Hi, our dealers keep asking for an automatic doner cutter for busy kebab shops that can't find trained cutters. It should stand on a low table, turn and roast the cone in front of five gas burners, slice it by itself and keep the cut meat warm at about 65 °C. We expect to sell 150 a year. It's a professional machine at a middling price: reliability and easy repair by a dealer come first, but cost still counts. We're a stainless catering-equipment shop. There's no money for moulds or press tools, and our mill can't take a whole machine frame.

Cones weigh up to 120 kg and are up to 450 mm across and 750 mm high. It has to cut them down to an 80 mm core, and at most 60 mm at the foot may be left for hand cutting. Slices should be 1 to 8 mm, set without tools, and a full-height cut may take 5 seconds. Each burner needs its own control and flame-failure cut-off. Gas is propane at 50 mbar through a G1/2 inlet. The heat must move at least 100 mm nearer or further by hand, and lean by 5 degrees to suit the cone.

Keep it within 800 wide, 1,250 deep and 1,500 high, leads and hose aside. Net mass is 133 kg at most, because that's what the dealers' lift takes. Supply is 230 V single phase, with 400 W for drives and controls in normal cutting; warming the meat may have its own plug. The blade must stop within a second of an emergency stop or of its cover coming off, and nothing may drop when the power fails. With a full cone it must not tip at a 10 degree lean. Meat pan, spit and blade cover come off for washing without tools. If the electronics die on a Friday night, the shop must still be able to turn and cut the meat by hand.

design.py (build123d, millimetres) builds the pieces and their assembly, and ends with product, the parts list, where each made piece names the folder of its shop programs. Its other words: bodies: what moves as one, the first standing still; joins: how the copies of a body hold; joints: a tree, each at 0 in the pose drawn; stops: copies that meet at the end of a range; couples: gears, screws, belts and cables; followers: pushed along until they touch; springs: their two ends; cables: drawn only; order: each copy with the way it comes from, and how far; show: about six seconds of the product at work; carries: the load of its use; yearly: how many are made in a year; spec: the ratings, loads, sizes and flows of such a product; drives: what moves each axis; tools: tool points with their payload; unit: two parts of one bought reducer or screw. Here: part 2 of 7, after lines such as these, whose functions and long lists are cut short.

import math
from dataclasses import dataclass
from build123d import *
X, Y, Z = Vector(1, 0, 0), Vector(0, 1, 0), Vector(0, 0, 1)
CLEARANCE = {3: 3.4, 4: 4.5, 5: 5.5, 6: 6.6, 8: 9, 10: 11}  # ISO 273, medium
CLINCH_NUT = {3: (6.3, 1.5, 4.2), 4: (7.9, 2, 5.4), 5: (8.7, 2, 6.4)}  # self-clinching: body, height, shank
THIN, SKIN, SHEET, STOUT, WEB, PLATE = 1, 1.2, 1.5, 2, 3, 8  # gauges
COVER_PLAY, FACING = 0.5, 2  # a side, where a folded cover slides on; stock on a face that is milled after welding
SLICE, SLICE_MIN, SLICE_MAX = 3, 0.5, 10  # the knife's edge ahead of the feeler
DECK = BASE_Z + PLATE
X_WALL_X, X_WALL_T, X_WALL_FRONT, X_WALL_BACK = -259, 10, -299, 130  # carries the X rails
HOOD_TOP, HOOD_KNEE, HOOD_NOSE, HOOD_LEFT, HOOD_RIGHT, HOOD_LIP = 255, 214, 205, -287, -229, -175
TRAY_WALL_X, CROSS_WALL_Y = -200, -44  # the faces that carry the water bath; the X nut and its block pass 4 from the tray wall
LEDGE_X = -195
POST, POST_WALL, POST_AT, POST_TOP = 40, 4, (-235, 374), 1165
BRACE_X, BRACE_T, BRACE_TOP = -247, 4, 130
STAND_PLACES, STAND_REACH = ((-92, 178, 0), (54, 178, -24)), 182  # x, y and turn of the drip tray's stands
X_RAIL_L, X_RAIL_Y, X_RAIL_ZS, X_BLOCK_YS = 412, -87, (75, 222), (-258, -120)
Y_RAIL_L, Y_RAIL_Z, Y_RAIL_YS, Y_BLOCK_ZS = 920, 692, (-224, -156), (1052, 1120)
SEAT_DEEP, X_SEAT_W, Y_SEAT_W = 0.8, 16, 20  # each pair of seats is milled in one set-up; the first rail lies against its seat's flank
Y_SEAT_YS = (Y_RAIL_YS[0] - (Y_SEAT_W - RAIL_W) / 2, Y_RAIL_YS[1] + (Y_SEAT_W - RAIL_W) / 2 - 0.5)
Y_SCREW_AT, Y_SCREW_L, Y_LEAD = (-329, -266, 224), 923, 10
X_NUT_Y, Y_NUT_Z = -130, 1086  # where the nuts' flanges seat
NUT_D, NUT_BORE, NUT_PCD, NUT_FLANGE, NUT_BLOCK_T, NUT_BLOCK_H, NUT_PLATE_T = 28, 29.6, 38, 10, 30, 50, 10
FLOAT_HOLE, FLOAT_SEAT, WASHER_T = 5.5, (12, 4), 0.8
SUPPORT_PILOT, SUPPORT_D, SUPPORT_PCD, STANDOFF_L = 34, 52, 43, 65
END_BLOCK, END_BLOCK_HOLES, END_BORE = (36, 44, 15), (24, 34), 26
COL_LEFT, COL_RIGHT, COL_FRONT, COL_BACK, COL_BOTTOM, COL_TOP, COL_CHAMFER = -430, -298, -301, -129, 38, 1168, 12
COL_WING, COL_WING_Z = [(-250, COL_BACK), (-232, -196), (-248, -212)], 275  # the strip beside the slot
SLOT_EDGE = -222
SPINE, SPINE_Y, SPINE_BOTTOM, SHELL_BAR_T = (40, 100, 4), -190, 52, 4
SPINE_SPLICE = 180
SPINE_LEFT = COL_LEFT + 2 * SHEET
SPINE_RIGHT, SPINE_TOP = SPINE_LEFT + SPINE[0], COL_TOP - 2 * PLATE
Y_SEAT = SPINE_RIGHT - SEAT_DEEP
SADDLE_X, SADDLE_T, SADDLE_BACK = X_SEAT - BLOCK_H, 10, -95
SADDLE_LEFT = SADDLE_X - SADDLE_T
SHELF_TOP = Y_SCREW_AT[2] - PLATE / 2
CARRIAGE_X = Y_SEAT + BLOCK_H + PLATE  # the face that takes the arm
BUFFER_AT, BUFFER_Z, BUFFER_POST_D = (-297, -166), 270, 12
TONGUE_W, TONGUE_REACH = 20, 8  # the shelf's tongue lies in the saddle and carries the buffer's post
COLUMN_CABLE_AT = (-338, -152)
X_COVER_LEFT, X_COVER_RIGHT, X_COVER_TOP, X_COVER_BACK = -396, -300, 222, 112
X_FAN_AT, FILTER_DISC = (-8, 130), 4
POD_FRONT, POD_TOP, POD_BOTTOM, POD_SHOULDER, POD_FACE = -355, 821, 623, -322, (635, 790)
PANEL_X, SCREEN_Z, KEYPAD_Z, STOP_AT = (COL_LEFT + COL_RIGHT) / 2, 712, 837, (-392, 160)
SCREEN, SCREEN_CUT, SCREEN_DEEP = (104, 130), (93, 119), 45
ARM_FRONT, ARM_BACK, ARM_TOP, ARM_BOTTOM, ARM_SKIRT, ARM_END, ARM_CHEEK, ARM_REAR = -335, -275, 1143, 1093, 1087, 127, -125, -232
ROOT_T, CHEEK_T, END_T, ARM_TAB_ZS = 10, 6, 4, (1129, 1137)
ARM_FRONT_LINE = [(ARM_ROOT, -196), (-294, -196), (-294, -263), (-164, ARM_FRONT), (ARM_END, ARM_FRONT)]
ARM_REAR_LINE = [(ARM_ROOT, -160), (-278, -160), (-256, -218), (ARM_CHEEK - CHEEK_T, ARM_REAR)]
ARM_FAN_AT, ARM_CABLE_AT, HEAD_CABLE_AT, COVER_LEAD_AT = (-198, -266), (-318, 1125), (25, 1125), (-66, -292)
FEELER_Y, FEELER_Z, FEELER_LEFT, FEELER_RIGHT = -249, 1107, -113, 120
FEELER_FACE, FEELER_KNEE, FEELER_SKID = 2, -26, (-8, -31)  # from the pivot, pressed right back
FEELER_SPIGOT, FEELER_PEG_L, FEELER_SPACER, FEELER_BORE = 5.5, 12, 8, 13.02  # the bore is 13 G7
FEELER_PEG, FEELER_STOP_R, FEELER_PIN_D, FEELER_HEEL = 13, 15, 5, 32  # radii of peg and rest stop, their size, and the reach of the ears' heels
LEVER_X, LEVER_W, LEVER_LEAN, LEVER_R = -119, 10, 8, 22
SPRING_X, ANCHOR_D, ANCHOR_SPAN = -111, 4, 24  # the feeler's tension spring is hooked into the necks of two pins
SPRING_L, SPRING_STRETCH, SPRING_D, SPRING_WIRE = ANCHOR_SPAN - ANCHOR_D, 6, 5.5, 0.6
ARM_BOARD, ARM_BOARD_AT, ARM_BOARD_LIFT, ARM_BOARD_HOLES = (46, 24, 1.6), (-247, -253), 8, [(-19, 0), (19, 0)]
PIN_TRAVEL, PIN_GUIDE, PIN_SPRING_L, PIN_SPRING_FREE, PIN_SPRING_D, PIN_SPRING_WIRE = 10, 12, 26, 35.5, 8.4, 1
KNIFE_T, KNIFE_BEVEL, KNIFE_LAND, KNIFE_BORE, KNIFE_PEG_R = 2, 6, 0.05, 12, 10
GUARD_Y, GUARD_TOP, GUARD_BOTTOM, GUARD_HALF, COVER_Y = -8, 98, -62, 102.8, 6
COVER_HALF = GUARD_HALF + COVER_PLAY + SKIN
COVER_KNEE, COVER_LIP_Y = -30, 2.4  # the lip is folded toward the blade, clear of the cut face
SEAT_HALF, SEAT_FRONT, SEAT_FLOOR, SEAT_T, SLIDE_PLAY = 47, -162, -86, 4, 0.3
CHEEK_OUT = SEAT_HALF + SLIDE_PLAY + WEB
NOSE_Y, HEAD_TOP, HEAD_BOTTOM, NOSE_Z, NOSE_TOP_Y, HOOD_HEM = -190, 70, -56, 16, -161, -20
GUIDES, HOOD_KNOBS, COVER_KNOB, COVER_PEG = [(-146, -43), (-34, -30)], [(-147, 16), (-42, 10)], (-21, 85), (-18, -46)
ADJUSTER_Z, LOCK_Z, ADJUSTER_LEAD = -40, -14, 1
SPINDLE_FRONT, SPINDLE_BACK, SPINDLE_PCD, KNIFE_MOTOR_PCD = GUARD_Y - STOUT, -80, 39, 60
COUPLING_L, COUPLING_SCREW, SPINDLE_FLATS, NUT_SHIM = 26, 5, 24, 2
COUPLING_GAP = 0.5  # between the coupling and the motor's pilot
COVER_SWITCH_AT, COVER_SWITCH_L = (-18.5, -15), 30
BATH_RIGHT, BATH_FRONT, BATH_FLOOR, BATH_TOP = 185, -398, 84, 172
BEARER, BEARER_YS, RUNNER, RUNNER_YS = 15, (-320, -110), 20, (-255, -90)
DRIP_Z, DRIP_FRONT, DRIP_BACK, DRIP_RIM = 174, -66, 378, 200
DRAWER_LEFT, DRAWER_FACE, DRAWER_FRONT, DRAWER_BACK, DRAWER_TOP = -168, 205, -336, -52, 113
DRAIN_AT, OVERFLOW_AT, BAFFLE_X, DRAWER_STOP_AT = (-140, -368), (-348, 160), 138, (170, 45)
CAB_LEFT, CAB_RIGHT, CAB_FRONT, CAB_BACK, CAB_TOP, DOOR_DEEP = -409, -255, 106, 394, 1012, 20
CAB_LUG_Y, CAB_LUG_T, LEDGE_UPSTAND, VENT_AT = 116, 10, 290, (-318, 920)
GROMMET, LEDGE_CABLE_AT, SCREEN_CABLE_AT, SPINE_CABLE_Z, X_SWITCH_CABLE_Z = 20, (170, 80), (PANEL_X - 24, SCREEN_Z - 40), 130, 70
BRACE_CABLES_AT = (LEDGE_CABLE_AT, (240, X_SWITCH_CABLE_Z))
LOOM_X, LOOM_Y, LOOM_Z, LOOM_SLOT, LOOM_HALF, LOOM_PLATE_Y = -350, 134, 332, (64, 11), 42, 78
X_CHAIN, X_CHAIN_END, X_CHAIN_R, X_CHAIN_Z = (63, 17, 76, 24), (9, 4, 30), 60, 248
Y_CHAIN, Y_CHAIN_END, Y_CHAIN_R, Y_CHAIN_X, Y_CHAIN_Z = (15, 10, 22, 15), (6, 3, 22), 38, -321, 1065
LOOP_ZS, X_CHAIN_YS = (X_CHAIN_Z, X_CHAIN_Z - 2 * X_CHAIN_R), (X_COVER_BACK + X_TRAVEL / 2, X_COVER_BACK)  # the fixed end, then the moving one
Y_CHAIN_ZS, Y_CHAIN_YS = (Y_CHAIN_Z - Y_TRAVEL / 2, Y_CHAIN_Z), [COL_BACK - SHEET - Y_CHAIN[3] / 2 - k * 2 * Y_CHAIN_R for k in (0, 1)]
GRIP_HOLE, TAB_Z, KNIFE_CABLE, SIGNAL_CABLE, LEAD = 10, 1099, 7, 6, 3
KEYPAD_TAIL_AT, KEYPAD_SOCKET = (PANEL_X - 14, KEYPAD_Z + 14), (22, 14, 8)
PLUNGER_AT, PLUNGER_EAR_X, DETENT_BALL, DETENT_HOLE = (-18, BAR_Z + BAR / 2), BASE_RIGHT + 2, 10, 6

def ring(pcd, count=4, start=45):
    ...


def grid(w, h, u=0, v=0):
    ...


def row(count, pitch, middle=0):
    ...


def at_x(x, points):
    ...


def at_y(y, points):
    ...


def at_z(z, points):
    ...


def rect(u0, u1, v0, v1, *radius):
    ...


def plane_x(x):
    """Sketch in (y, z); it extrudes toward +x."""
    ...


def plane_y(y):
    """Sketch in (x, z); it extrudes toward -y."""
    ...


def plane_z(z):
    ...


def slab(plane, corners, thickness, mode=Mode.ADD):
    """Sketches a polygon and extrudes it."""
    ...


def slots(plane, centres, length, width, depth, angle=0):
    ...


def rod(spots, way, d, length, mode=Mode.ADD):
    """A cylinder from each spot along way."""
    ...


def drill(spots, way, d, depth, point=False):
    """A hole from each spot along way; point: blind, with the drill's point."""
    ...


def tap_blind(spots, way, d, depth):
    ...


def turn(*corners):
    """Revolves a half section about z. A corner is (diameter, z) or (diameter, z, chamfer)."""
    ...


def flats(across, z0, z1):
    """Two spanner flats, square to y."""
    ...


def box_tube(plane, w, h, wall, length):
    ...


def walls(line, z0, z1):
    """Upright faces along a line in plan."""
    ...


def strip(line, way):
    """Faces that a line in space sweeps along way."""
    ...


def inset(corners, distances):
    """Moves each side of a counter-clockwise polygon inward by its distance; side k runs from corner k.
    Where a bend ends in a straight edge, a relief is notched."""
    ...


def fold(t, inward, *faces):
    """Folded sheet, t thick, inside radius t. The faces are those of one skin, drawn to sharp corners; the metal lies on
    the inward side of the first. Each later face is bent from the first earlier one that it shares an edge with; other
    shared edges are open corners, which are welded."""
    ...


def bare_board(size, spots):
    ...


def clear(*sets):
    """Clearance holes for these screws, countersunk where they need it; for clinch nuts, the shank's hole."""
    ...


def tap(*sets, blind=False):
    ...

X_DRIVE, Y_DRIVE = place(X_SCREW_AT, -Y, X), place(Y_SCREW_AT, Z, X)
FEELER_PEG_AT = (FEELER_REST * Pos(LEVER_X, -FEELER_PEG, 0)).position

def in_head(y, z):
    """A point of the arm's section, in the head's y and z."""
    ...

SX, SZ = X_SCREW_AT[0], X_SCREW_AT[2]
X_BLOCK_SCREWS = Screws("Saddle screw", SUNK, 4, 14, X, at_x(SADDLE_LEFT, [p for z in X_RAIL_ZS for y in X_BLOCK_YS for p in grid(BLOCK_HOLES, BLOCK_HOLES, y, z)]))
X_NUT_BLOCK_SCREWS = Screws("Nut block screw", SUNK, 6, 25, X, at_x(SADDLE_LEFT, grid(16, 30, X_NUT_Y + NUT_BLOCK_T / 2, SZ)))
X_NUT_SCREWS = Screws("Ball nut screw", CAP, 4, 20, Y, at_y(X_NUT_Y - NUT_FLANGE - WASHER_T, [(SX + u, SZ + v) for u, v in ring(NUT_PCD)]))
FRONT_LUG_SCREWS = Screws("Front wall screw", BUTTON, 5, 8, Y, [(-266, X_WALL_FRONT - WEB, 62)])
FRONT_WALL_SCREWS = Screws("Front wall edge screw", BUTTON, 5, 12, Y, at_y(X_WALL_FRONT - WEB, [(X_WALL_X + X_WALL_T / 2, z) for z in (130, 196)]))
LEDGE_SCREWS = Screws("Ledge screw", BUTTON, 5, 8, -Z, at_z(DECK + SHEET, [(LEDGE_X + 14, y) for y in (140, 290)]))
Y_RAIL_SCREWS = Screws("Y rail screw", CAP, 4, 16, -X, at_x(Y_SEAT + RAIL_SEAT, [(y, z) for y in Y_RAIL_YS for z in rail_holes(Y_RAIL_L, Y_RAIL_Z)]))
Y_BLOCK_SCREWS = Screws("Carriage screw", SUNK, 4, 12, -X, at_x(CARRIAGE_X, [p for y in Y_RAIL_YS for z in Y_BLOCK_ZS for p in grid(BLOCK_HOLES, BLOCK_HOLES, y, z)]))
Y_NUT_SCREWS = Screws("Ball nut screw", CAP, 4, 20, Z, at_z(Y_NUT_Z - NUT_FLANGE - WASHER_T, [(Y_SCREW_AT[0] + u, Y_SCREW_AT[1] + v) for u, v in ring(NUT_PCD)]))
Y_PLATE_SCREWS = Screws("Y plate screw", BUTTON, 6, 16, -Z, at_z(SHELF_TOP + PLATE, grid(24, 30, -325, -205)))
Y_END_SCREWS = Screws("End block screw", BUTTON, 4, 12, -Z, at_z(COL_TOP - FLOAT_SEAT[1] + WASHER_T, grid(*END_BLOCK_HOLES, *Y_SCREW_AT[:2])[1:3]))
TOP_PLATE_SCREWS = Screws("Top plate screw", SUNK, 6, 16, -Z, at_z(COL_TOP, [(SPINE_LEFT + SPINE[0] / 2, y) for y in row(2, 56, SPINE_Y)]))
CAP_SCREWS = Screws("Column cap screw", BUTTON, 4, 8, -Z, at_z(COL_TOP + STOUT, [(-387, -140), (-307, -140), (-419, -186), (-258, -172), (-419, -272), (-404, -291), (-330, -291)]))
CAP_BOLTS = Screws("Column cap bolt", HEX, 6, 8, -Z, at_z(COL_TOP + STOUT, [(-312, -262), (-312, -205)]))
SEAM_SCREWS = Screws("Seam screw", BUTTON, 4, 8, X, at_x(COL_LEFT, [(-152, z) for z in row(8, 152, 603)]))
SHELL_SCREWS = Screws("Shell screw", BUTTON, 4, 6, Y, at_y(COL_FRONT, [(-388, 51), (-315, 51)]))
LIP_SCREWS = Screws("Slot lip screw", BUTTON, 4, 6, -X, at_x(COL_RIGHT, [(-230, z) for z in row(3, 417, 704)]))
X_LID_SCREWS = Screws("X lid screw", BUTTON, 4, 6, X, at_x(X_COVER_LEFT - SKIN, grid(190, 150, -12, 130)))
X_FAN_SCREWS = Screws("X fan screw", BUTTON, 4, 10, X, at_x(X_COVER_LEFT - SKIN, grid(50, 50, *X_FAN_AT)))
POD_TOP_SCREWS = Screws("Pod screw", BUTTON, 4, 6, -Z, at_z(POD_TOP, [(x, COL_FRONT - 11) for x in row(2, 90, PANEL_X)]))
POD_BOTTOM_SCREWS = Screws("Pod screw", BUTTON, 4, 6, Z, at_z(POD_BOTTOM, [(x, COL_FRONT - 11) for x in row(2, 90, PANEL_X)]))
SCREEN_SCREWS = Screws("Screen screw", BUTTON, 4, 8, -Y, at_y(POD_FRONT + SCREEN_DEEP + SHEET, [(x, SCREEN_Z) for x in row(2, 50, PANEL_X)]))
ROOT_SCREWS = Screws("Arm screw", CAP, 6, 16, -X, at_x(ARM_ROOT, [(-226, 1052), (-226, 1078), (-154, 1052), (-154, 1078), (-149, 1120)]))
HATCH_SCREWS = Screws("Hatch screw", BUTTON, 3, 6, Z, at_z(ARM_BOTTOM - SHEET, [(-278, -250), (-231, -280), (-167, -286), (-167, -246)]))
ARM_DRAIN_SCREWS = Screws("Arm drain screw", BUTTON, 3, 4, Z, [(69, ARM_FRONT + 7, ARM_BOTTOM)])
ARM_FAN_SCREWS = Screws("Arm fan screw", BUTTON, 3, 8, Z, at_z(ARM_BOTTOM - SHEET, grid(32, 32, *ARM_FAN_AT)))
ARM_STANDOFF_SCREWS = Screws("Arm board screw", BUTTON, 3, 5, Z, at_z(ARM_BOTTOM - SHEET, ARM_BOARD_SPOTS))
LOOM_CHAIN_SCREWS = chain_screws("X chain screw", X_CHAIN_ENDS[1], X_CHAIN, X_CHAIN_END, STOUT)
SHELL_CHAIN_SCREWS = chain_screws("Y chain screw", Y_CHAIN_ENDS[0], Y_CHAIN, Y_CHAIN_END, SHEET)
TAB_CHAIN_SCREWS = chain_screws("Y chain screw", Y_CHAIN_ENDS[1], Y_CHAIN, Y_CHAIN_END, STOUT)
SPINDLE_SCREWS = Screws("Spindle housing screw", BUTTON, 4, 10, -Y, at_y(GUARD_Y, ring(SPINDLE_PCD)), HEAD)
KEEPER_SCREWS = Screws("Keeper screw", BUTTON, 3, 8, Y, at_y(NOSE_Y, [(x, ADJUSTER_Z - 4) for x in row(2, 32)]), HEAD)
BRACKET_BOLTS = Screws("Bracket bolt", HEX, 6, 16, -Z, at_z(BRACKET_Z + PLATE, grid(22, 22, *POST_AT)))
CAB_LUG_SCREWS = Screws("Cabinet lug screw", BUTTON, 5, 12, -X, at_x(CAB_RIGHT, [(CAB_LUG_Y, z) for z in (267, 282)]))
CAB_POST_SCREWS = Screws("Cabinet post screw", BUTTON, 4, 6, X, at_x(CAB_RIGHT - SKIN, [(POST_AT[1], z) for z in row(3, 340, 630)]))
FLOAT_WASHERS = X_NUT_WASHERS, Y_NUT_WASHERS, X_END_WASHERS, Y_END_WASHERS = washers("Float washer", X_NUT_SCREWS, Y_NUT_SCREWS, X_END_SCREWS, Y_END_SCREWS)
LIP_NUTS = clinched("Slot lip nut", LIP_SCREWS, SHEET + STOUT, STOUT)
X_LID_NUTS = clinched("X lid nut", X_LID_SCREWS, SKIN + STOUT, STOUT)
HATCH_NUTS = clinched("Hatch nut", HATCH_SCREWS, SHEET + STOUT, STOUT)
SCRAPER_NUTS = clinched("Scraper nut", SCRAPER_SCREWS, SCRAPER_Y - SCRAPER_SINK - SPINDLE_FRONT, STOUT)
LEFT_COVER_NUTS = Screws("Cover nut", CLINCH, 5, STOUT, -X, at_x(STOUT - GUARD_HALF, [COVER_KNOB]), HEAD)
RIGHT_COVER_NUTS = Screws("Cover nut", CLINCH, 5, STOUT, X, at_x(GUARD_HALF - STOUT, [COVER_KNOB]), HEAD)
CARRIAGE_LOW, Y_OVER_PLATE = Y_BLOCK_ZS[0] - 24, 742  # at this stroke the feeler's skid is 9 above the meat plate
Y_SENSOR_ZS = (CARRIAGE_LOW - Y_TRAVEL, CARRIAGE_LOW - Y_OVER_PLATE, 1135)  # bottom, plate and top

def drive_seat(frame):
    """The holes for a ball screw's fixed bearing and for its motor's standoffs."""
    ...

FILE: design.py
def make_x_drive_plate():
    with BuildPart() as plate:
        slab(plane_y(X_WALL_BACK + PLATE), [(SX - 34, DECK), (SX + 30, DECK), (SX + 30, SZ + 40, 5), (SX - 34, SZ + 40, 5)], PLATE)
        drive_seat(X_DRIVE)
        drill([(SX, X_WALL_BACK, X_SWITCH_CABLE_Z)], Y, 10, PLATE)
    return plate.part


def make_tray_wall():
    """Its two fingers carry the fat hood's slope.."""
    slope = (HOOD_KNEE - HOOD_NOSE) / (HOOD_LIP - HOOD_RIGHT)
    top = HOOD_KNEE - slope * (TRAY_WALL_X - HOOD_RIGHT) - SHEET * math.hypot(1, slope)
    with BuildPart() as wall:
        slab(plane_x(TRAY_WALL_X - WEB), rect(X_WALL_FRONT, CAB_FRONT, DECK, BATH_TOP), WEB)
        for y in (-230, 70):
            slab(plane_x(TRAY_WALL_X - WEB), rect(y - 12, y + 12, BATH_TOP, top), WEB)
    return wall.part


def make_cross_wall():
    """Stands behind the water bath; its ear carries the detent plunger of the cooker's slide."""
    ear_x = PLUNGER_EAR_X
    with BuildPart() as wall:
        fold(WEB, Y, at_y(CROSS_WALL_Y, [(TRAY_WALL_X, DECK), (ear_x - 10, DECK), (ear_x - 10, 85), (ear_x, 85), (ear_x, 150), (ear_x - 10, 150), (ear_x - 26, DRIP_Z), (TRAY_WALL_X, DRIP_Z)]),
             at_x(ear_x, [(CROSS_WALL_Y, 85), (0, 85, 6), (0, 150, 6), (CROSS_WALL_Y, 150)]))
        drill([(ear_x, *PLUNGER_AT)], -X, 17, WEB)
    return wall.part


def make_front_wall():
    left, right = HOOD_LEFT + 2 * SHEET, TRAY_WALL_X
    with BuildPart() as wall:
        slab(plane_y(X_WALL_FRONT), [(left, 30), (right, 30), (right, 194), (-245, 194, 2), (-245, 231, 2), (HOOD_RIGHT - 2, 236), (HOOD_RIGHT - 2, HOOD_TOP - SHEET, 2), (left, HOOD_TOP - SHEET, 2)], WEB)
        drill(X_END_WASHERS.spots, Y, FLOAT_HOLE, WEB)
        clear(FRONT_LUG_SCREWS, FRONT_WALL_SCREWS)
    return wall.part


def make_fat_hood():
    """Hooks over the X axis and sheds fat into the trays."""
    front = X_WALL_FRONT - WEB
    with BuildPart() as hood:
        section = [(HOOD_LEFT, HOOD_TOP - 12), (HOOD_LEFT, HOOD_TOP), (HOOD_RIGHT, HOOD_TOP), (HOOD_RIGHT, HOOD_KNEE), (HOOD_LIP, HOOD_NOSE), (HOOD_LIP, HOOD_NOSE - 10)]
        fold(SHEET, X, *strip(at_y(front, section), Y * (CAB_FRONT - 1 - front)))
    return hood.part


def make_motor_ledge():
    """Covers the X motor; its upstand lies behind the cabinet's wall, so that what runs down the wall is shed outward."""
    front, inside = CAB_FRONT + 3, CAB_RIGHT - SKIN
    with BuildPart() as ledge:
        section = [(inside, LEDGE_UPSTAND), (inside, HOOD_TOP), (LEDGE_X, HOOD_TOP), (LEDGE_X, DECK + SHEET), (LEDGE_X + 24, DECK + SHEET)]
        fold(SHEET, -X, *strip(at_y(front, section), Y * (POST_AT[1] - POST / 2 - 1 - front)))
        drill([(LEDGE_X, *LEDGE_CABLE_AT)], -X, GROMMET, SHEET)
        clear(LEDGE_SCREWS, CAB_LUG_SCREWS)
    return ledge.part


def make_cabinet_lug():
    """Ties the cabinet's front corner to the X wall."""
    left, face, wall_top = X_WALL_X - CAB_LUG_T, CAB_RIGHT - SKIN - SHEET, HOOD_TOP - SHEET
    with BuildPart() as lug:
        slab(plane_y(CAB_LUG_Y + CAB_LUG_T / 2), [(left, 243, 2), (X_WALL_X, 243), (X_WALL_X, wall_top), (face, wall_top), (face, LEDGE_UPSTAND, 1), (left, LEDGE_UPSTAND, 2)], CAB_LUG_T)
        tap(CAB_LUG_SCREWS)
    return lug.part


def make_post():
    with BuildPart() as post:
        box_tube(Plane((*POST_AT, DECK)), POST, POST, POST_WALL, POST_TOP - DECK)
        tap(CAB_POST_SCREWS)
    return post.part


def make_post_brace():
    """Carries the post's bending moment forward to the X wall."""
    with BuildPart() as brace:
        slab(plane_x(BRACE_X), rect(X_WALL_BACK + PLATE, POST_AT[1] - POST / 2, DECK, BRACE_TOP), BRACE_T)
        drill(at_x(BRACE_X, BRACE_CABLES_AT), X, GROMMET, BRACE_T)
    return brace.part


def make_post_cap():
    with BuildPart() as cap:
        slab(plane_z(POST_TOP), [(*p, 4) for p in rect(POST_AT[0] - 22, POST_AT[0] + 22, POST_AT[1] - 22, POST_AT[1] + 22)], PLATE)
        tap(BRACKET_BOLTS)
    return cap.part


def make_tray_stand():
    """Reaches back under the drip tray, over the cooker's cross bar.."""
    with BuildPart() as stand:
        slab(plane_x(-WEB / 2), [(0, DECK), (28, DECK), (28, DRIP_Z - 36, 12), (STAND_REACH, DRIP_Z - 12, 4), (STAND_REACH, DRIP_Z, 4), (0, DRIP_Z, 4)], WEB)
    return stand.part


def make_drawer_runner():
    with BuildPart() as runner:
        box_tube(Plane.YZ, RUNNER, RUNNER, STOUT, DRAWER_FACE - SHEET - DRAWER_LEFT)
        drill([(DRAWER_STOP_AT[0] - DRAWER_LEFT, -RUNNER / 2, DRAWER_STOP_AT[1] - DECK - RUNNER / 2)], Y, 4, STOUT)
    return runner.part


# ==================================================================================== ball screw drives
def make_support_housing():
    """Holds the two fixed bearings of a ball screw; z = 0 is the screw's shoulder."""
    with BuildPart() as housing:
        turn((22, PLATE / 2, 0.3), (SUPPORT_PILOT, PLATE / 2, 0.8), (SUPPORT_PILOT, -PLATE / 2), (SUPPORT_D, -PLATE / 2, 0.5), (SUPPORT_D, -16, 0.5), (28, -16, 0.5), (28, 0), (22, 0))
        drill(at_z(-16, ring(SUPPORT_PCD, 4, 0)), Z, CLEARANCE[4], 16)
    return housing.part


def make_support_cap():
    with BuildPart() as cap:
        rod([(0, 0, 0)], Z, SUPPORT_D + 2, WEB)
        drill([(0, 0, 0)], Z, 24, WEB)
        drill(at_z(0, ring(SUPPORT_PCD, 4, 0)), Z, CLEARANCE[4], WEB)
    return cap.part


def make_end_block():
    """Lets the floating bearing of a ball screw slide."""
    w, h, t = END_BLOCK
    with BuildPart() as end:
        slab(Plane.XY, rect(-w / 2, w / 2, -h / 2, h / 2, 3), t)
        drill([(0, 0, 0)], Z, END_BORE, t)
        drill(at_z(0, grid(*END_BLOCK_HOLES)), Z, 4, t)
    return end.part


def make_nut_block():
    """Reaches from the saddle through the X wall to the ball nut."""
    with BuildPart() as reach:
        slab(plane_y(X_NUT_Y + NUT_BLOCK_T), rect(SADDLE_X, SX + 21, SZ - NUT_BLOCK_H / 2, SZ + NUT_BLOCK_H / 2), NUT_BLOCK_T)
        drill([(SX, X_NUT_Y, SZ)], Y, NUT_BORE, NUT_BLOCK_T)
        tap(X_NUT_SCREWS, X_NUT_BLOCK_SCREWS, blind=True)
    return reach.part


# =========================================================================================================== column
SPINE_FRONT, SPINE_BACK = SPINE_Y - SPINE[1] / 2, SPINE_Y + SPINE[1] / 2
SHELF_FRONT = -232  # clears the Y motor
BAR_FACE = COL_FRONT + SHEET
Y_END_SPOTS = [spot[:2] for spot in Y_END_SCREWS.spots]


def make_saddle():
    """Its face for the carriages is milled after welding."""
    front, bottom, top = X_BLOCK_YS[0] - 30, SPINE_BOTTOM - PLATE, X_RAIL_ZS[1] + 19
    near, far = Y_SEAT_YS[0] - Y_SEAT_W / 2 - 1, Y_SEAT_YS[1] + Y_SEAT_W / 2 + 1
    with BuildPart() as saddle:
        slab(plane_x(SADDLE_LEFT), [(front, bottom, 4), (SADDLE_BACK, bottom, 4), (SADDLE_BACK, top, 4), (far, top), (far, SHELF_TOP, 3), (near, SHELF_TOP, 3), (near, top), (front, top, 4)], SADDLE_T)
        slab(plane_x(SADDLE_LEFT), rect(-228, -152, 84, 188, 20), SADDLE_T, Mode.SUBTRACT)
        slab(plane_x(SADDLE_LEFT), rect(*row(2, TONGUE_W + 1, BUFFER_AT[1]), SHELF_TOP - PLATE, SHELF_TOP), SADDLE_T, Mode.SUBTRACT)
        clear(X_BLOCK_SCREWS, X_NUT_BLOCK_SCREWS)
    return saddle.part


def make_column_foot():
    bar = BAR_FACE + SHELL_BAR_T
    with BuildPart() as foot:
        slab(plane_z(SPINE_BOTTOM - PLATE), [(SPINE_LEFT, SPINE_BACK), (SPINE_LEFT, -280), (-412, bar), (-394, bar), (-394, bar + 4), (-382, bar + 4), (-382, bar), (-362, bar), (-362, SHELF_FRONT, 3), (SADDLE_LEFT, SHELF_FRONT), (SADDLE_LEFT, SPINE_BACK)], PLATE)
    return foot.part


def make_column_shelf():
    with BuildPart() as shelf:
        slab(plane_z(SHELF_TOP - PLATE), rect(SPINE_RIGHT, SADDLE_LEFT, SHELF_FRONT, SPINE_BACK), PLATE)
        slab(plane_z(SHELF_TOP - PLATE), rect(SADDLE_LEFT, SADDLE_LEFT + TONGUE_REACH, *row(2, TONGUE_W, BUFFER_AT[1])), PLATE)
        slots(plane_z(SHELF_TOP - PLATE), [(COLUMN_CABLE_AT[0] - 6, COLUMN_CABLE_AT[1] - 6)], 44, 22, PLATE)
        drill([(*BUFFER_AT, SHELF_TOP)], -Z, 6, PLATE)
        tap(Y_PLATE_SCREWS)
    return shelf.part


def make_shell_bar():
    with BuildPart() as bar:
        slab(plane_y(BAR_FACE + SHELL_BAR_T), rect(-410, -304, 42, 62, 2), SHELL_BAR_T)
        tap(SHELL_SCREWS)
    return bar.part


def make_spine_stub():
    with BuildPart() as stub:
        box_tube(Plane((SPINE_LEFT + SPINE[0] / 2, SPINE_Y, SPINE_BOTTOM)), *SPINE, SPINE_SPLICE - SPINE_BOTTOM)
        tap(SEAM_SCREWS)
        drill([(SPINE_RIGHT, SPINE_Y, SPINE_CABLE_Z)], -X, GROMMET, SPINE[2])  # the sensors' leads
    return stub.part


def make_spine():
    """Its rail seats are milled in the welded column frame."""
    with BuildPart() as spine:
        box_tube(Plane((SPINE_LEFT + SPINE[0] / 2, SPINE_Y, SPINE_SPLICE)), *SPINE, SPINE_TOP - SPINE_SPLICE)
        slots(plane_x(Y_SEAT), [(y, Y_RAIL_Z) for y in Y_SEAT_YS], Y_RAIL_L + Y_SEAT_W, Y_SEAT_W, SEAT_DEEP, 90)
        tap(Y_RAIL_SCREWS, SEAM_SCREWS)
        drill(at_x(SPINE_RIGHT, [(SPINE_Y, z) for z in Y_SENSOR_ZS]), -X, 8, SPINE[2])
    return spine.part


def make_spine_cap():
    with BuildPart() as cap:
        slab(plane_z(SPINE_TOP), rect(SPINE_LEFT, SPINE_RIGHT, SPINE_FRONT, SPINE_BACK, 2 * SPINE[2]), PLATE)
        tap(TOP_PLATE_SCREWS)
    return cap.part

def make_y_drive_plate():
    x, y, _ = Y_SCREW_AT
    with BuildPart() as plate:
        slab(plane_z(SHELF_TOP), rect(x - 31, x + 29, y - 30, -180, 4), PLATE)
        drive_seat(Y_DRIVE)
        clear(Y_PLATE_SCREWS)
    return plate.part


def make_top_plate():
    with BuildPart() as plate:
        slab(plane_z(COL_TOP - PLATE), [(SPINE_LEFT + 1, -132, 4), (SPINE_LEFT + 1, -286), (-415, -298), (-302, -298, 4), (-302, -220, 4), (-251, -190, 4), (-251, -160), (-256, -132, 4)], PLATE)
        clear(TOP_PLATE_SCREWS)
        drill(at_z(COL_TOP, Y_END_SPOTS), -Z, *FLOAT_SEAT)
        drill(at_z(COL_TOP, Y_END_SPOTS), -Z, FLOAT_HOLE, PLATE)
        tap(CAP_SCREWS, CAP_BOLTS)
    return plate.part


def make_y_carriage():
    """Its face for the carriages is milled after the nut plate is welded on."""
    with BuildPart() as carriage:
        slab(plane_x(CARRIAGE_X - PLATE), [(-292, Y_NUT_Z - 20, 4), (-250, CARRIAGE_LOW, 4), (-133, CARRIAGE_LOW, 4), (-133, Y_BLOCK_ZS[1] + 31, 4), (-250, Y_BLOCK_ZS[1] + 31, 4), (-292, Y_NUT_Z + 30, 4)], PLATE)
        clear(Y_BLOCK_SCREWS)
        tap(ROOT_SCREWS)
    return carriage.part


def make_nut_plate():
    x, y, _ = Y_SCREW_AT
    with BuildPart() as plate:
        slab(plane_z(Y_NUT_Z), [(CARRIAGE_X, y - 23), (x + 23, y - 23, 5), (x + 23, y + 11, 5), (x + 11, y + 23, 5), (CARRIAGE_X, y + 23)], NUT_PLATE_T)
        drill([(x, y, Y_NUT_Z)], Z, NUT_BORE, NUT_PLATE_T)
        tap(Y_NUT_SCREWS)
    return plate.part


def make_buffer_post():
    top = BUFFER_Z - SHELF_TOP
    with BuildPart() as post:
        turn((0, -PLATE), (6, -PLATE, 0.7), (6, -2), (4.6, -2), (4.6, 0), (BUFFER_POST_D, 0, 0.5), (BUFFER_POST_D, top, 0.5), (0, top))
        tap_blind([(0, 0, top)], -Z, 6, 12)
    return post.part


def make_front_shell():
    line = [(COL_LEFT, -143), (COL_LEFT, COL_FRONT + COL_CHAMFER), (COL_LEFT + COL_CHAMFER, COL_FRONT), (COL_RIGHT, COL_FRONT)]
    side = at_x(COL_RIGHT, [(COL_FRONT, COL_BOTTOM), (SHELF_FRONT - 8, COL_BOTTOM), (SHELF_FRONT - 8, 245), (SLOT_EDGE, 245), (SLOT_EDGE, COL_TOP), (COL_FRONT, COL_TOP)])
    with BuildPart() as shell:
        fold(SHEET, X, *walls(line, COL_BOTTOM, COL_TOP), side)
        drill(at_y(COL_FRONT, [STOP_AT]), Y, 22.3, SHEET)  # 22 mm control gear
        drill(at_y(COL_FRONT, [SCREEN_CABLE_AT]), Y, GROMMET, SHEET)  # the screen's lead
        slots(plane_y(COL_FRONT + SHEET), [KEYPAD_TAIL_AT], 22, 5, SHEET)  # the keypad's tail
        clear(SEAM_SCREWS, SHELL_SCREWS, LIP_SCREWS)
    return shell.part


def make_rear_shell():
    left = COL_LEFT + SHEET
    back = at_y(COL_BACK, [(left, COL_BOTTOM), (COL_RIGHT, COL_BOTTOM), (COL_RIGHT, COL_WING_Z), (COL_WING[0][0], COL_WING_Z), (COL_WING[0][0], COL_TOP), (left, COL_TOP)])
    with BuildPart() as shell:
        fold(SHEET, -Y, back, *walls([(left, COL_BACK), (left, -165)], COL_BOTTOM, COL_TOP), *walls(COL_WING, COL_WING_Z, COL_TOP))
        slab(plane_y(COL_BACK), rect(-384, -312, 64, 204, 10), SHEET, Mode.SUBTRACT)  # air and cables
        clear(SEAM_SCREWS, SHELL_CHAIN_SCREWS)
    return shell.part


def make_slot_lip():
    with BuildPart() as lip:
        slab(plane_x(COL_RIGHT - SHEET - STOUT), rect(-238, -200, 250, COL_TOP - PLATE - 2, 3), STOUT)
        clear(LIP_NUTS)
    return lip.part


def make_column_cap():
    a, b = (-284, -254), (COL_WING[1][0] + 2, COL_WING[1][1] - 2)
    droop = Vector(b[1] - a[1], a[0] - b[0], 0).normalized() * 8 - Z * 12
    top = [(COL_LEFT, COL_BACK, 3), (COL_LEFT, COL_FRONT + COL_CHAMFER), (COL_LEFT + COL_CHAMFER, COL_FRONT), (COL_RIGHT, COL_FRONT, 2), (COL_RIGHT, a[1]), a, b, (*COL_WING[0], 2)]
    z = COL_TOP + STOUT
    with BuildPart() as cap:
        fold(STOUT, -Z, at_z(z, top), *strip([(*a, z), (*b, z)], droop))
        clear(CAP_SCREWS, CAP_BOLTS)
    return cap.part


def make_x_cover():
    """Rides with the column, and runs into the cabinet's tunnel."""
    section = [(X_COVER_LEFT, COL_BOTTOM + 2), (X_COVER_LEFT, X_COVER_TOP), (X_COVER_RIGHT, X_COVER_TOP), (X_COVER_RIGHT, X_COVER_TOP - 50)]
    with BuildPart() as cover:
        fold(STOUT, X, *strip(at_y(COL_BACK, section), Y * (X_COVER_BACK - COL_BACK)))
        slab(plane_x(X_COVER_LEFT), rect(-92, 68, 68, 192, 10), STOUT, Mode.SUBTRACT)
        clear(X_LID_NUTS)
    return cover.part


def make_loom_plate():
    """Closes the X cover's rear end."""
    left, right, top, shelf = X_COVER_LEFT + STOUT, LOOM_X + LOOM_HALF, X_COVER_TOP - STOUT, LOOP_ZS[1] - X_CHAIN[3] / 2
    with BuildPart() as plate:
        fold(STOUT, -Y, at_y(LOOM_PLATE_Y, [(left, shelf), (right, shelf), (right, top, 3), (left, top, 3)]), at_z(shelf, rect(left, right, LOOM_PLATE_Y, X_COVER_BACK)))
        slots(plane_y(LOOM_PLATE_Y), [(LOOM_X, LOOP_ZS[1])], *LOOM_SLOT, STOUT)
        clear(LOOM_CHAIN_SCREWS)
    return plate.part


def make_x_lid():
    with BuildPart() as lid:
        slab(plane_x(X_COVER_LEFT - SKIN), rect(COL_BACK + 8, 97, 44, 216, 4), SKIN)
        slots(plane_x(X_COVER_LEFT - SKIN), [(X_FAN_AT[0], z) for z in row(6, 7, X_FAN_AT[1])], 40, 4, SKIN)
        clear(X_LID_SCREWS, X_FAN_SCREWS)
    return lid.part


def make_pod():
    low, high = POD_FACE
    section = [(COL_FRONT, POD_BOTTOM), (POD_SHOULDER, POD_BOTTOM), (POD_FRONT, low), (POD_FRONT, high), (POD_SHOULDER, POD_TOP), (COL_FRONT, POD_TOP)]
    faces = strip(at_x(COL_LEFT, section), X * (COL_RIGHT - COL_LEFT))
    with BuildPart() as pod:
        fold(SKIN, Y, faces[2], faces[1], faces[0], faces[3], faces[4], at_x(COL_LEFT, section), at_x(COL_RIGHT, section))
        slab(plane_y(POD_FRONT + SKIN), [(PANEL_X + u, SCREEN_Z + v) for u, v in rect(-SCREEN_CUT[0] / 2, SCREEN_CUT[0] / 2, -SCREEN_CUT[1] / 2, SCREEN_CUT[1] / 2)], SKIN, Mode.SUBTRACT)
        clear(POD_TOP_SCREWS, POD_BOTTOM_SCREWS)
    return pod.part


def make_pod_bracket():
    with BuildPart() as bracket:
        fold(STOUT, -Z, *strip(at_x(-52, [(-18.5, 0), (0, 0), (0, -14)]), X * 104))
        drill([(x - PANEL_X, y - COL_FRONT, 0) for x, y, _ in POD_TOP_SCREWS.spots], -Z, CLINCH_NUT[4][2], STOUT)
    return bracket.part


def make_screen_strap():
    """Draws the touch panel against the pod."""
    back, half = POD_FRONT + SCREEN_DEEP + SHEET, SCREEN_CUT[0] / 2 + 6
    with BuildPart() as strap:
        fold(SHEET, X, *walls([(PANEL_X - half, POD_FRONT + SKIN), (PANEL_X - half, back), (PANEL_X + half, back), (PANEL_X + half, POD_FRONT + SKIN)], SCREEN_Z - 20, SCREEN_Z + 20))
        clear(SCREEN_SCREWS)
    return strap.part


# =================================================================================================== arm and feeler
def on_lever(r, aside=0):
    """A point of the feeler lever's upper arm at rest, in y and z."""
    a = math.radians(LEVER_LEAN)
    return FEELER_Y + r * math.sin(a) + aside * math.cos(a), FEELER_Z + r * math.cos(a) - aside * math.sin(a)


FEELER_STOP, LEVER_ANCHOR = on_lever(FEELER_STOP_R, -(LEVER_W + FEELER_PIN_D) / 2), on_lever(LEVER_R)
CHEEK_ANCHOR = (LEVER_ANCHOR[0] - ANCHOR_SPAN, LEVER_ANCHOR[1])
SPRING_ENDS = [(SPRING_X, CHEEK_ANCHOR[0] + ANCHOR_D / 2 + run, LEVER_ANCHOR[1]) for run in (0, SPRING_L)]
FEELER_BEARING_ZS = (-7 - FEELER_SPACER, -2)  # along the pivot, from the cheek


def arm_plan():
    """The room between the arm's walls."""
    corners = [*ARM_FRONT_LINE, (ARM_END, ARM_BACK), (ARM_CHEEK - CHEEK_T, ARM_BACK), *ARM_REAR_LINE[::-1]]
    sides = [STOUT] * 4 + [0, STOUT, 0] + [STOUT] * 3 + [0]
    return [(*p, 2.5) if k in (2, 3, 8, 9) else p for k, p in enumerate(inset(corners, sides))]


def make_arm_top():
    with BuildPart() as top:
        slab(plane_z(ARM_TOP - STOUT), arm_plan(), STOUT)
        drill([(*COVER_LEAD_AT, ARM_TOP)], -Z, GRIP_HOLE, STOUT)
    return top.part


def make_arm_floor():
    (x, y), (u, v) = ARM_FAN_AT, ARM_BOARD_AT
    with BuildPart() as floor:
        slab(plane_z(ARM_BOTTOM), arm_plan(), STOUT)
        opening = [(u - 25, v - 14, 3), (x - 24, v - 14, 2), (x - 24, y - 22, 3), (x + 24, y - 22, 3), (x + 24, v + 14, 3), (u - 25, v + 14, 3)]  # for the fan and the arm board
        slab(plane_z(ARM_BOTTOM), opening, STOUT, Mode.SUBTRACT)
        clear(HATCH_NUTS)
        tap(ARM_DRAIN_SCREWS)
    return floor.part


def make_arm_front():
    (x0, _), (x1, _) = ARM_FRONT_LINE[-2:]
    beam = at_y(ARM_FRONT, [(x0, ARM_SKIRT), (x0 + 9, ARM_SKIRT), (x0 + 14, ARM_BOTTOM), (x1, ARM_BOTTOM), (x1, ARM_TOP), (x0, ARM_TOP)])
    with BuildPart() as front:
        fold(STOUT, Y, beam, *walls(ARM_FRONT_LINE[-2::-1], ARM_SKIRT, ARM_TOP))
        drill(at_y(ARM_FRONT, [HEAD_CABLE_AT]) + at_y(ARM_FRONT_LINE[0][1], [ARM_CABLE_AT]), Y, GROMMET, STOUT)
    return front.part


def make_arm_rear():
    with BuildPart() as rear:
        fold(STOUT, -Y, *walls(ARM_REAR_LINE, ARM_SKIRT, ARM_TOP))
    return rear.part


def make_cable_tab():
    """Carries the moving end of the Y chain."""
    face = Y_CHAIN_YS[1] + Y_CHAIN[3] / 2
    with BuildPart() as tab:
        fold(STOUT, Y, *strip(at_x(Y_CHAIN_X - 15, [(face, Y_CHAIN_Z), (face, TAB_Z), (ARM_FRONT_LINE[0][1], TAB_Z)]), X * 30))
        clear(TAB_CHAIN_SCREWS)
    return tab.part


def make_arm_back():
    """The beam's back; the heels of the feeler's ears stop under its lower edge."""
    with BuildPart() as back:
        slab(plane_y(ARM_BACK), rect(ARM_CHEEK, ARM_END, ARM_BOTTOM, ARM_TOP), STOUT)
        slab(plane_y(ARM_BACK), rect(ARM_END, ARM_END + END_T - 1, *ARM_TAB_ZS), STOUT)
    return back.part


def make_arm_cheek():
    with BuildPart() as cheek:
        slab(plane_x(ARM_CHEEK - CHEEK_T), rect(ARM_BACK - STOUT, ARM_REAR, ARM_SKIRT, ARM_TOP), CHEEK_T)
        drill([(ARM_CHEEK, FEELER_Y, FEELER_Z)], -X, 20, CHEEK_T)  # M20 x 1
        drill([(ARM_CHEEK, *FEELER_STOP)], -X, FEELER_PIN_D, CHEEK_T)
        drill([(ARM_CHEEK, *CHEEK_ANCHOR)], -X, ANCHOR_D, CHEEK_T)
    return cheek.part


def make_arm_end():
    with BuildPart() as end:
        slab(plane_x(ARM_END), [(ARM_FRONT, ARM_BOTTOM), (ARM_REAR, ARM_BOTTOM, 3), (ARM_REAR, ARM_TOP, 3), (ARM_FRONT, ARM_TOP)], END_T)
        drill([(ARM_END, FEELER_Y, FEELER_Z)], X, 14, END_T)
        slab(plane_x(ARM_END), rect(ARM_BACK - STOUT - 1, ARM_BACK, ARM_TAB_ZS[0] - 0.2, ARM_TAB_ZS[1] + 0.2), END_T, Mode.SUBTRACT)  # takes the back's tab
    return end.part


def make_arm_root():
    """Its bolting face is milled in the welded arm."""
    with BuildPart() as root:
        slab(plane_x(CARRIAGE_X), rect(-235, -140, 1042, ARM_TOP + 6, 5), ROOT_T)
        clear(ROOT_SCREWS)
    return root.part


def make_arm_hatch():
    """Comes down with the fan and the arm board on it, so that every plug is in the open.."""
    x, y = ARM_FAN_AT
    with BuildPart() as hatch:
        slab(plane_z(ARM_BOTTOM - SHEET), [(-284, -264, 4), (-234, -292, 4), (-161, -292, 4), (-161, -233, 4), (-284, -233, 4)], SHEET)
        slots(plane_z(ARM_BOTTOM - SHEET), [(x, v) for v in row(4, 6, y)], 26, 3.5, SHEET)
        clear(HATCH_SCREWS, ARM_FAN_SCREWS, ARM_STANDOFF_SCREWS)
    return hatch.part


def make_arm_board():
    """Shares the arm's seven-way cable out to keyed sockets for angle reader, fan and cover switch.."""
    return bare_board(ARM_BOARD, ARM_BOARD_HOLES)


def make_feeler_housing():
    """Screws into the arm's cheek, with the angle reader behind. The shaft slides in from the front with both bearings pressed on,
    and a food-grade retaining compound holds their outer rings.."""
    seat = FEELER_BEARING_ZS[0]
    with BuildPart() as housing:
        turn((FEELER_BORE, 3, 0.5), (24, 3, 0.5), (24, 0), (18.4, 0), (18.4, -2), (20, -2), (20, -8, 0.7), (18, -8), (18, seat - 17, 0.5), (14.1, seat - 17, 0.4), (14.1, seat - 6), (10.5, seat - 6), (10.5, seat), (FEELER_BORE, seat))
    return housing.part


def make_feeler_shaft():
    """Carries the lever and the feeler's left ear, and a magnet at its inner end.."""
    end, lever, ear = FEELER_BEARING_ZS[0] - 5, LEVER_X - ARM_CHEEK, FEELER_LEFT - ARM_CHEEK
    with BuildPart() as shaft:
        turn((0, end), (6, end, 0.4), (6, 3), (8, 3), (8, lever - STOUT), (12, lever - STOUT), (12, lever), (9, lever), (9, ear, 0.4), (4.9, ear), (4.9, ear + FEELER_SPIGOT, 0.6), (0, ear + FEELER_SPIGOT))
    return shaft.part


def make_feeler_spacer():
    return spacer(12.9, 10.5, FEELER_SPACER)


def make_feeler_lever():
    y, z, half = FEELER_Y, FEELER_Z, LEVER_W / 2
    with BuildPart() as lever:
        slab(plane_x(LEVER_X), [(y - 13, z - 16, 5), (y + 9, z - 8, 5), (*on_lever(9, half), 3), (*on_lever(LEVER_R + half, half), 4), (*on_lever(LEVER_R + half, -half), 4), (*on_lever(9, -half), 3), (y - 20, z - 4, 5)], WEB)
        drill([(LEVER_X, y, z)], X, 9.1, WEB)
        drill([FEELER_PEG_AT], X, FEELER_PIN_D + 0.1, WEB)
        drill([(LEVER_X, *LEVER_ANCHOR)], X, ANCHOR_D, WEB)
    return lever.part


def make_feeler():
    """Its knee rides on the meat below the knife, so its angle tells the depth of the cut; its top edge stays by the pivot, which is the origin."""
    left, right, half = FEELER_LEFT + WEB, FEELER_RIGHT - WEB, 93
    face = at_y(FEELER_FACE, [(left + 12, 2, 3), (left, -7), (left, -18), (-half, FEELER_KNEE), (half, FEELER_KNEE), (right, -18), (right, -7), (right - 12, 2, 3)])
    skid = [(-half, FEELER_FACE, FEELER_KNEE), (-70, *FEELER_SKID, 3), (70, *FEELER_SKID, 3), (half, FEELER_FACE, FEELER_KNEE)]
    with BuildPart() as feeler:
        fold(SHEET, -Y, face, skid)
    return feeler.part


def make_feeler_ear():
    """Its heel lands under the arm at the end of the swing, so that a push on the feeler passes peg, lever and angle reader by.."""
    back, heel = -FEELER_PEG - 6, ARM_BOTTOM - FEELER_Z
    with BuildPart() as ear:
        slab(Plane.YZ, [(6, 6, 5), (back, 6, 5), (back, heel, 3), (-FEELER_HEEL, heel, 1), (-FEELER_HEEL, heel - 6, 3), (6, heel - 6, 4)], WEB)
        drill([(0, 0, 0)], X, 5.1, WEB)
        drill([(0, -FEELER_PEG, 0)], X, FEELER_PIN_D + 0.2, WEB)
    return ear.part


PIN_HOUSING_L, PIN_COLLAR = 31, FEELER_RIGHT + 0.2 - ARM_END - END_T  # along the pin, from the arm's end


def make_pin_housing():
    floor = PIN_COLLAR + PIN_GUIDE + PIN_SPRING_L
    with BuildPart() as housing:
        turn((9, -END_T, 0.3), (13.9, -END_T, 0.6), (13.9, 0), (18, 0, 0.3), (18, PIN_HOUSING_L, 0.8), (5, PIN_HOUSING_L), (5, floor), (9, floor))
    return housing.part


def make_spring_pin():
    shoulder, end = PIN_COLLAR + PIN_GUIDE + PIN_SPRING_L - PIN_TRAVEL, PIN_HOUSING_L + 11
    with BuildPart() as pin:
        turn((0, PIN_COLLAR - 3.5), (4.9, PIN_COLLAR - 3.5, 0.8), (4.9, PIN_COLLAR), (8.85, PIN_COLLAR, 0.3), (8.85, PIN_COLLAR + PIN_GUIDE), (6.1, PIN_COLLAR + PIN_GUIDE), (6.1, shoulder),
             (4.92, shoulder), (4.92, PIN_HOUSING_L), (3, PIN_HOUSING_L), (3, PIN_HOUSING_L + 1.5), (4, PIN_HOUSING_L + 1.5), (4, end, 0.5), (0, end))
    return pin.part


def coil(d, wire, length):
    with BuildPart() as spring:
        turn((d - 2 * wire, 0), (d, 0), (d, length), (d - 2 * wire, length))
    return spring.part


def make_feeler_spring():
    # Its two closed loops lie in the anchors' necks; only the length between the pins is drawn
    return coil(SPRING_D, SPRING_WIRE, SPRING_L)


def make_pin_spring():
    return coil(PIN_SPRING_D, PIN_SPRING_WIRE, PIN_SPRING_L)


# ===================================================================================================== cutting head
BACK_OFF, RUN_OUT = SLICE - SLICE_MIN, SLICE_MAX - SLICE  # the head's travel away from and toward the meat


def guide_slots(x, depth, width):
    slots(plane_x(x), [(y + (BACK_OFF - RUN_OUT) / 2, z) for y, z in GUIDES], BACK_OFF + RUN_OUT + width - 0.2, width, depth)


def make_head_seat():
    """Welded astride the arm; the cutting unit slides on its sides."""
    corner, rear, low = in_head(ARM_FRONT, ARM_TOP), in_head(ARM_BACK, ARM_TOP), in_head(ARM_FRONT, ARM_BOTTOM)
    meets = corner[0] + (low[0] - corner[0]) * (SEAT_FLOOR - corner[1]) / (low[1] - corner[1])
    side = [(SEAT_FRONT, SEAT_FLOOR), (meets, SEAT_FLOOR), corner, rear, (-22, rear[1] + 12), (-22, -18, 4), (SEAT_FRONT, -18)]
    front = at_y(SEAT_FRONT, [(-SEAT_HALF, SEAT_FLOOR), (SEAT_HALF, SEAT_FLOOR), (SEAT_HALF, -18), (20, LOCK_Z + 9), (-20, LOCK_Z + 9), (-SEAT_HALF, -18)])
    with BuildPart() as seat:
        fold(SEAT_T, Z, at_z(SEAT_FLOOR, rect(-SEAT_HALF, SEAT_HALF, SEAT_FRONT, meets)), at_x(-SEAT_HALF, side), at_x(SEAT_HALF, side), front)
        drill(at_x(-SEAT_HALF, GUIDES), X, 4, 2 * SEAT_HALF)
        drill([(0, SEAT_FRONT, ADJUSTER_Z)], Y, CLEARANCE[6], SEAT_T)
    return seat.part


HEAD_HEM = [(-101, HEAD_BOTTOM), (-95, -47), (-84, -47), (SPINDLE_FRONT, GUARD_BOTTOM + 2)]  # the lower edge, cut back over the arm
HEAD_SLIT = (-35, -59)


def make_head_side():
    with BuildPart() as side:
        slab(Plane.YZ, [(NOSE_Y + WEB, HEAD_BOTTOM), *HEAD_HEM, (SPINDLE_FRONT, 40), (-150, 30, 8), (NOSE_Y + WEB, -6)], WEB)
        guide_slots(0, WEB, 6.4)
        slots(Plane.YZ, [HEAD_SLIT], 26, WEB, WEB, 90)
        drill(at_x(0, HOOD_KNOBS), X, CLINCH_NUT[5][2], WEB)
    return side.part


def make_head_front():
    with BuildPart() as front:
        fold(WEB, Y, *strip(at_x(-CHEEK_OUT, [(NOSE_Y, HEAD_BOTTOM), (NOSE_Y, -1)]), X * 2 * CHEEK_OUT), [(-CHEEK_OUT, NOSE_Y, -1), (CHEEK_OUT, NOSE_Y, -1), (CHEEK_OUT, NOSE_Y + 7, NOSE_Z), (-CHEEK_OUT, NOSE_Y + 7, NOSE_Z)])
        drill([(0, NOSE_Y, ADJUSTER_Z)], Y, 10.2, WEB)
        drill([(0, NOSE_Y, LOCK_Z)], Y, CLEARANCE[6], WEB)
        clear(KEEPER_SCREWS)
    return front.part


def make_keeper():
    """A fork in the thickness screw's groove."""
    z = ADJUSTER_Z
    with BuildPart() as keeper:
        slab(plane_y(NOSE_Y + 2 * WEB), rect(-22, 22, z - 11, z + 9, 2), WEB)
        slots(plane_y(NOSE_Y + 2 * WEB), [(0, z + 10)], 26.8, 6.8, WEB, 90)
        tap(KEEPER_SCREWS)
    return keeper.part


def make_guard():
    """The plate behind the knife; it carries the spindle and the cover."""
    half = GUARD_HALF
    side = [(GUARD_Y, GUARD_BOTTOM), (GUARD_Y, GUARD_TOP), (-29, GUARD_TOP - 2, 3), (-24, GUARD_BOTTOM + 6, 3)]
    with BuildPart() as guard:
        fold(STOUT, -Y, at_y(GUARD_Y, rect(-half, half, GUARD_BOTTOM, GUARD_TOP)), at_x(-half, side), at_x(half, side),
             [(-half, GUARD_Y, GUARD_TOP), (half, GUARD_Y, GUARD_TOP), (half - 6, GUARD_Y - 8, GUARD_TOP + 13), (6 - half, GUARD_Y - 8, GUARD_TOP + 13)])
        drill([(0, GUARD_Y, 0)], -Y, 30.2, STOUT)
        drill(at_x(-half, [COVER_PEG]), X, 3, 2 * half)
        drill(at_x(-half, [COVER_SWITCH_AT]), X, 8.2, STOUT)
        clear(SPINDLE_SCREWS, SCRAPER_NUTS, LEFT_COVER_NUTS, RIGHT_COVER_NUTS)
    return guard.part


def make_knife_cover():
    """Drops onto its pegs, and its top edge hooks over the guard."""
    lip, knee, top, peak, hook = (COVER_LIP_Y, GUARD_BOTTOM), (COVER_Y, COVER_KNEE), (COVER_Y, 104), (-19, 117), (-22, 108)
    side = [lip, knee, top, peak, hook, (-30, 92, 4), (-25, GUARD_BOTTOM + 8, 3)]
    low, face, brow, rim = strip(at_x(-COVER_HALF, side[:5]), X * 2 * COVER_HALF)
    with BuildPart() as cover:
        fold(SKIN, -Y, face, low, brow, at_x(-COVER_HALF, side), at_x(COVER_HALF, side), rim)
        drill(at_x(-COVER_HALF, [COVER_KNOB]), X, CLEARANCE[5], 2 * COVER_HALF)
        slots(plane_x(-COVER_HALF), [(COVER_PEG[0], COVER_PEG[1] - 10)], 24.4, 4.4, 2 * COVER_HALF, 90)
    return cover.part


HOOD_INSIDE = CHEEK_OUT + COVER_PLAY
HOOD_HALF, HOOD_BACK, HOOD_CROWN, HOOD_BROW = HOOD_INSIDE + SKIN, SPINDLE_FRONT - 0.5, (NOSE_TOP_Y, HEAD_TOP), (NOSE_Y - 3, NOSE_Z)
HOOD_SIDE = [HOOD_CROWN, (HOOD_BACK, HEAD_TOP), (HOOD_BACK, HOOD_HEM, 3), (NOSE_Y + 12, HOOD_HEM, 3), (NOSE_Y, -6), (NOSE_Y, NOSE_Z - 6), HOOD_BROW]  # it ends above the guide screws
HOOD_POINTER, HOOD_SLIT, HOOD_SLIT_LEAN = [(-99, 11), (-95, 4), (-91, 11)], (36, 1.5), 25


def hood_holes():
    """The slits let the sides give under the thumb screws."""
    lean = math.radians(HOOD_SLIT_LEAN)
    reach = HOOD_SLIT[0] / 2 + 8
    drill(at_x(-HOOD_HALF, HOOD_KNOBS), X, CLEARANCE[5], 2 * HOOD_HALF)
    slab(plane_x(-HOOD_HALF), HOOD_POINTER, 2 * HOOD_HALF, Mode.SUBTRACT)
    slots(plane_x(-HOOD_HALF), [(y - reach * math.sin(lean), z - reach * math.cos(lean)) for y, z in HOOD_KNOBS], *HOOD_SLIT, 2 * HOOD_HALF, 90 - HOOD_SLIT_LEAN)


def make_head_hood():
    with BuildPart() as hood:
        fold(SKIN, -Z, at_z(HEAD_TOP, rect(-HOOD_INSIDE, HOOD_HALF, NOSE_TOP_Y, HOOD_BACK)), *strip(at_x(-HOOD_INSIDE, [HOOD_CROWN, HOOD_BROW]), X * (HOOD_INSIDE + HOOD_HALF)), at_x(HOOD_HALF, HOOD_SIDE))
        hood_holes()
    return hood.part


def make_hood_side():
    # Welded on and ground flush, as the hood is too deep for the brake to fold both sides
    with BuildPart() as side:
        slab(plane_x(-HOOD_HALF), HOOD_SIDE, SKIN)
        hood_holes()
    return side.part


def knurled_head(z0, z1):
    return [(20, z0, 0.6), (20, z1, 1), (0, z1)]


def make_thumb_screw():
    """Head 20 across and 18 long over its collar; z = 0 bears on the sheet."""
    with BuildPart() as screw:
        turn((0, -7.5), (5, -7.5, 0.5), (5, -1.2), (3.9, -1.2), (3.9, 0), (14, 0, 0.4), (14, 10), *knurled_head(10, 18))
    return screw.part


def make_thickness_screw():
    """z = 0 is the head's front, which lies between the collar and the keeper's groove; the thread runs in the seat's nut.
    The head's weight and the lock screw take up the play toward the collar."""
    with BuildPart() as screw:
        turn((0, -36), (6, -36, 0.6), (6, -12), (4.6, -12), (4.6, -10), (10, -10, 0.4), (10, -2 * WEB - 0.4), (6.6, -2 * WEB - 0.4), (6.6, -WEB + 0.4), (10, -WEB + 0.4), (10, 0.1),
             (14, 0.1), (14, 2), (10, 2), (10, 14), *knurled_head(14, 22))
    return screw.part

def make_lock_screw():
    """Bears on the seat, and so locks the thickness screw."""
    tip = NOSE_Y - SEAT_FRONT
    with BuildPart() as screw:
        turn((0, tip), (6, tip, 0.8), (6, 6), (4.6, 6), (4.6, 8), (10, 8, 0.4), (10, 14), *knurled_head(14, 22))
    return screw.part


SEAL_Z = SPINDLE_FRONT - 7  # along the spindle, from the knife's face
SPINDLE_BEARING_ZS, COUPLING_Z = (SEAL_Z - 10, SEAL_Z - 26), SPINDLE_BACK + 2 + COUPLING_GAP


def make_spindle_housing():
    rear = SPINDLE_BEARING_ZS[1]
    with BuildPart() as housing:
        turn((26, SPINDLE_FRONT + 1.8, 0.4), (30, SPINDLE_FRONT + 1.8, 0.4), (30, SPINDLE_FRONT), (48, SPINDLE_FRONT, 0.5), (48, SPINDLE_BACK + 6), (70, SPINDLE_BACK + 6, 0.5), (70, SPINDLE_BACK, 0.5),
             (32, SPINDLE_BACK, 0.5), (32, rear - 4), (28, rear - 4, 0.5), (28, rear - 1.3), (29.4, rear - 1.3), (29.4, rear), (28, rear), (28, SEAL_Z - 2), (23, SEAL_Z - 2), (23, SEAL_Z), (26, SEAL_Z))  # DIN 472 groove
        tap_blind(at_z(SPINDLE_FRONT, ring(SPINDLE_PCD)), -Z, 4, 10)
        drill(at_z(SPINDLE_BACK, ring(KNIFE_MOTOR_PCD)), Z, CLEARANCE[4], 6)
        drill([(0, 0, COUPLING_Z + COUPLING_L - COUPLING_SCREW)], -Y, 14, 24)  # a key reaches the front hub's clamp screw; the rear hub comes clamped on the motor
    return housing.part


def make_spindle():
    front, rear = SPINDLE_BEARING_ZS[0] + 8, SPINDLE_BEARING_ZS[1]
    with BuildPart() as spindle:
        turn((0, -0.2), (KNIFE_BORE - 0.04, -0.2, 0.3), (KNIFE_BORE - 0.04, -KNIFE_T), (28, -KNIFE_T, 0.3), (28, -7, 0.3), (15, -7), (15, front, 0.5), (12, front), (12, rear + 1), (10.6, rear + 1), (10.6, rear - 1),
             (12, rear - 1), (12, rear - 8, 0.6), (8, rear - 8), (8, -63, 0.5), (0, -63))
        tap_blind([(0, 0, 0)], -Z, 6, 10)
        drill([(KNIFE_PEG_R, 0, -KNIFE_T)], -Z, 3, 5)
        flats(SPINDLE_FLATS, -7, -KNIFE_T)  # a thin spanner behind the knife holds it while the screw is undone
    return spindle.part


def spacer(outer, bore, length):
    with BuildPart() as sleeve:
        turn((bore, 0, 0.2), (outer, 0, 0.3), (outer, length, 0.3), (bore, length, 0.2))
    return sleeve.part


def make_inner_spacer():
    return spacer(16, 12.1, 8)


def make_outer_spacer():
    return spacer(27.9, 24, 8)
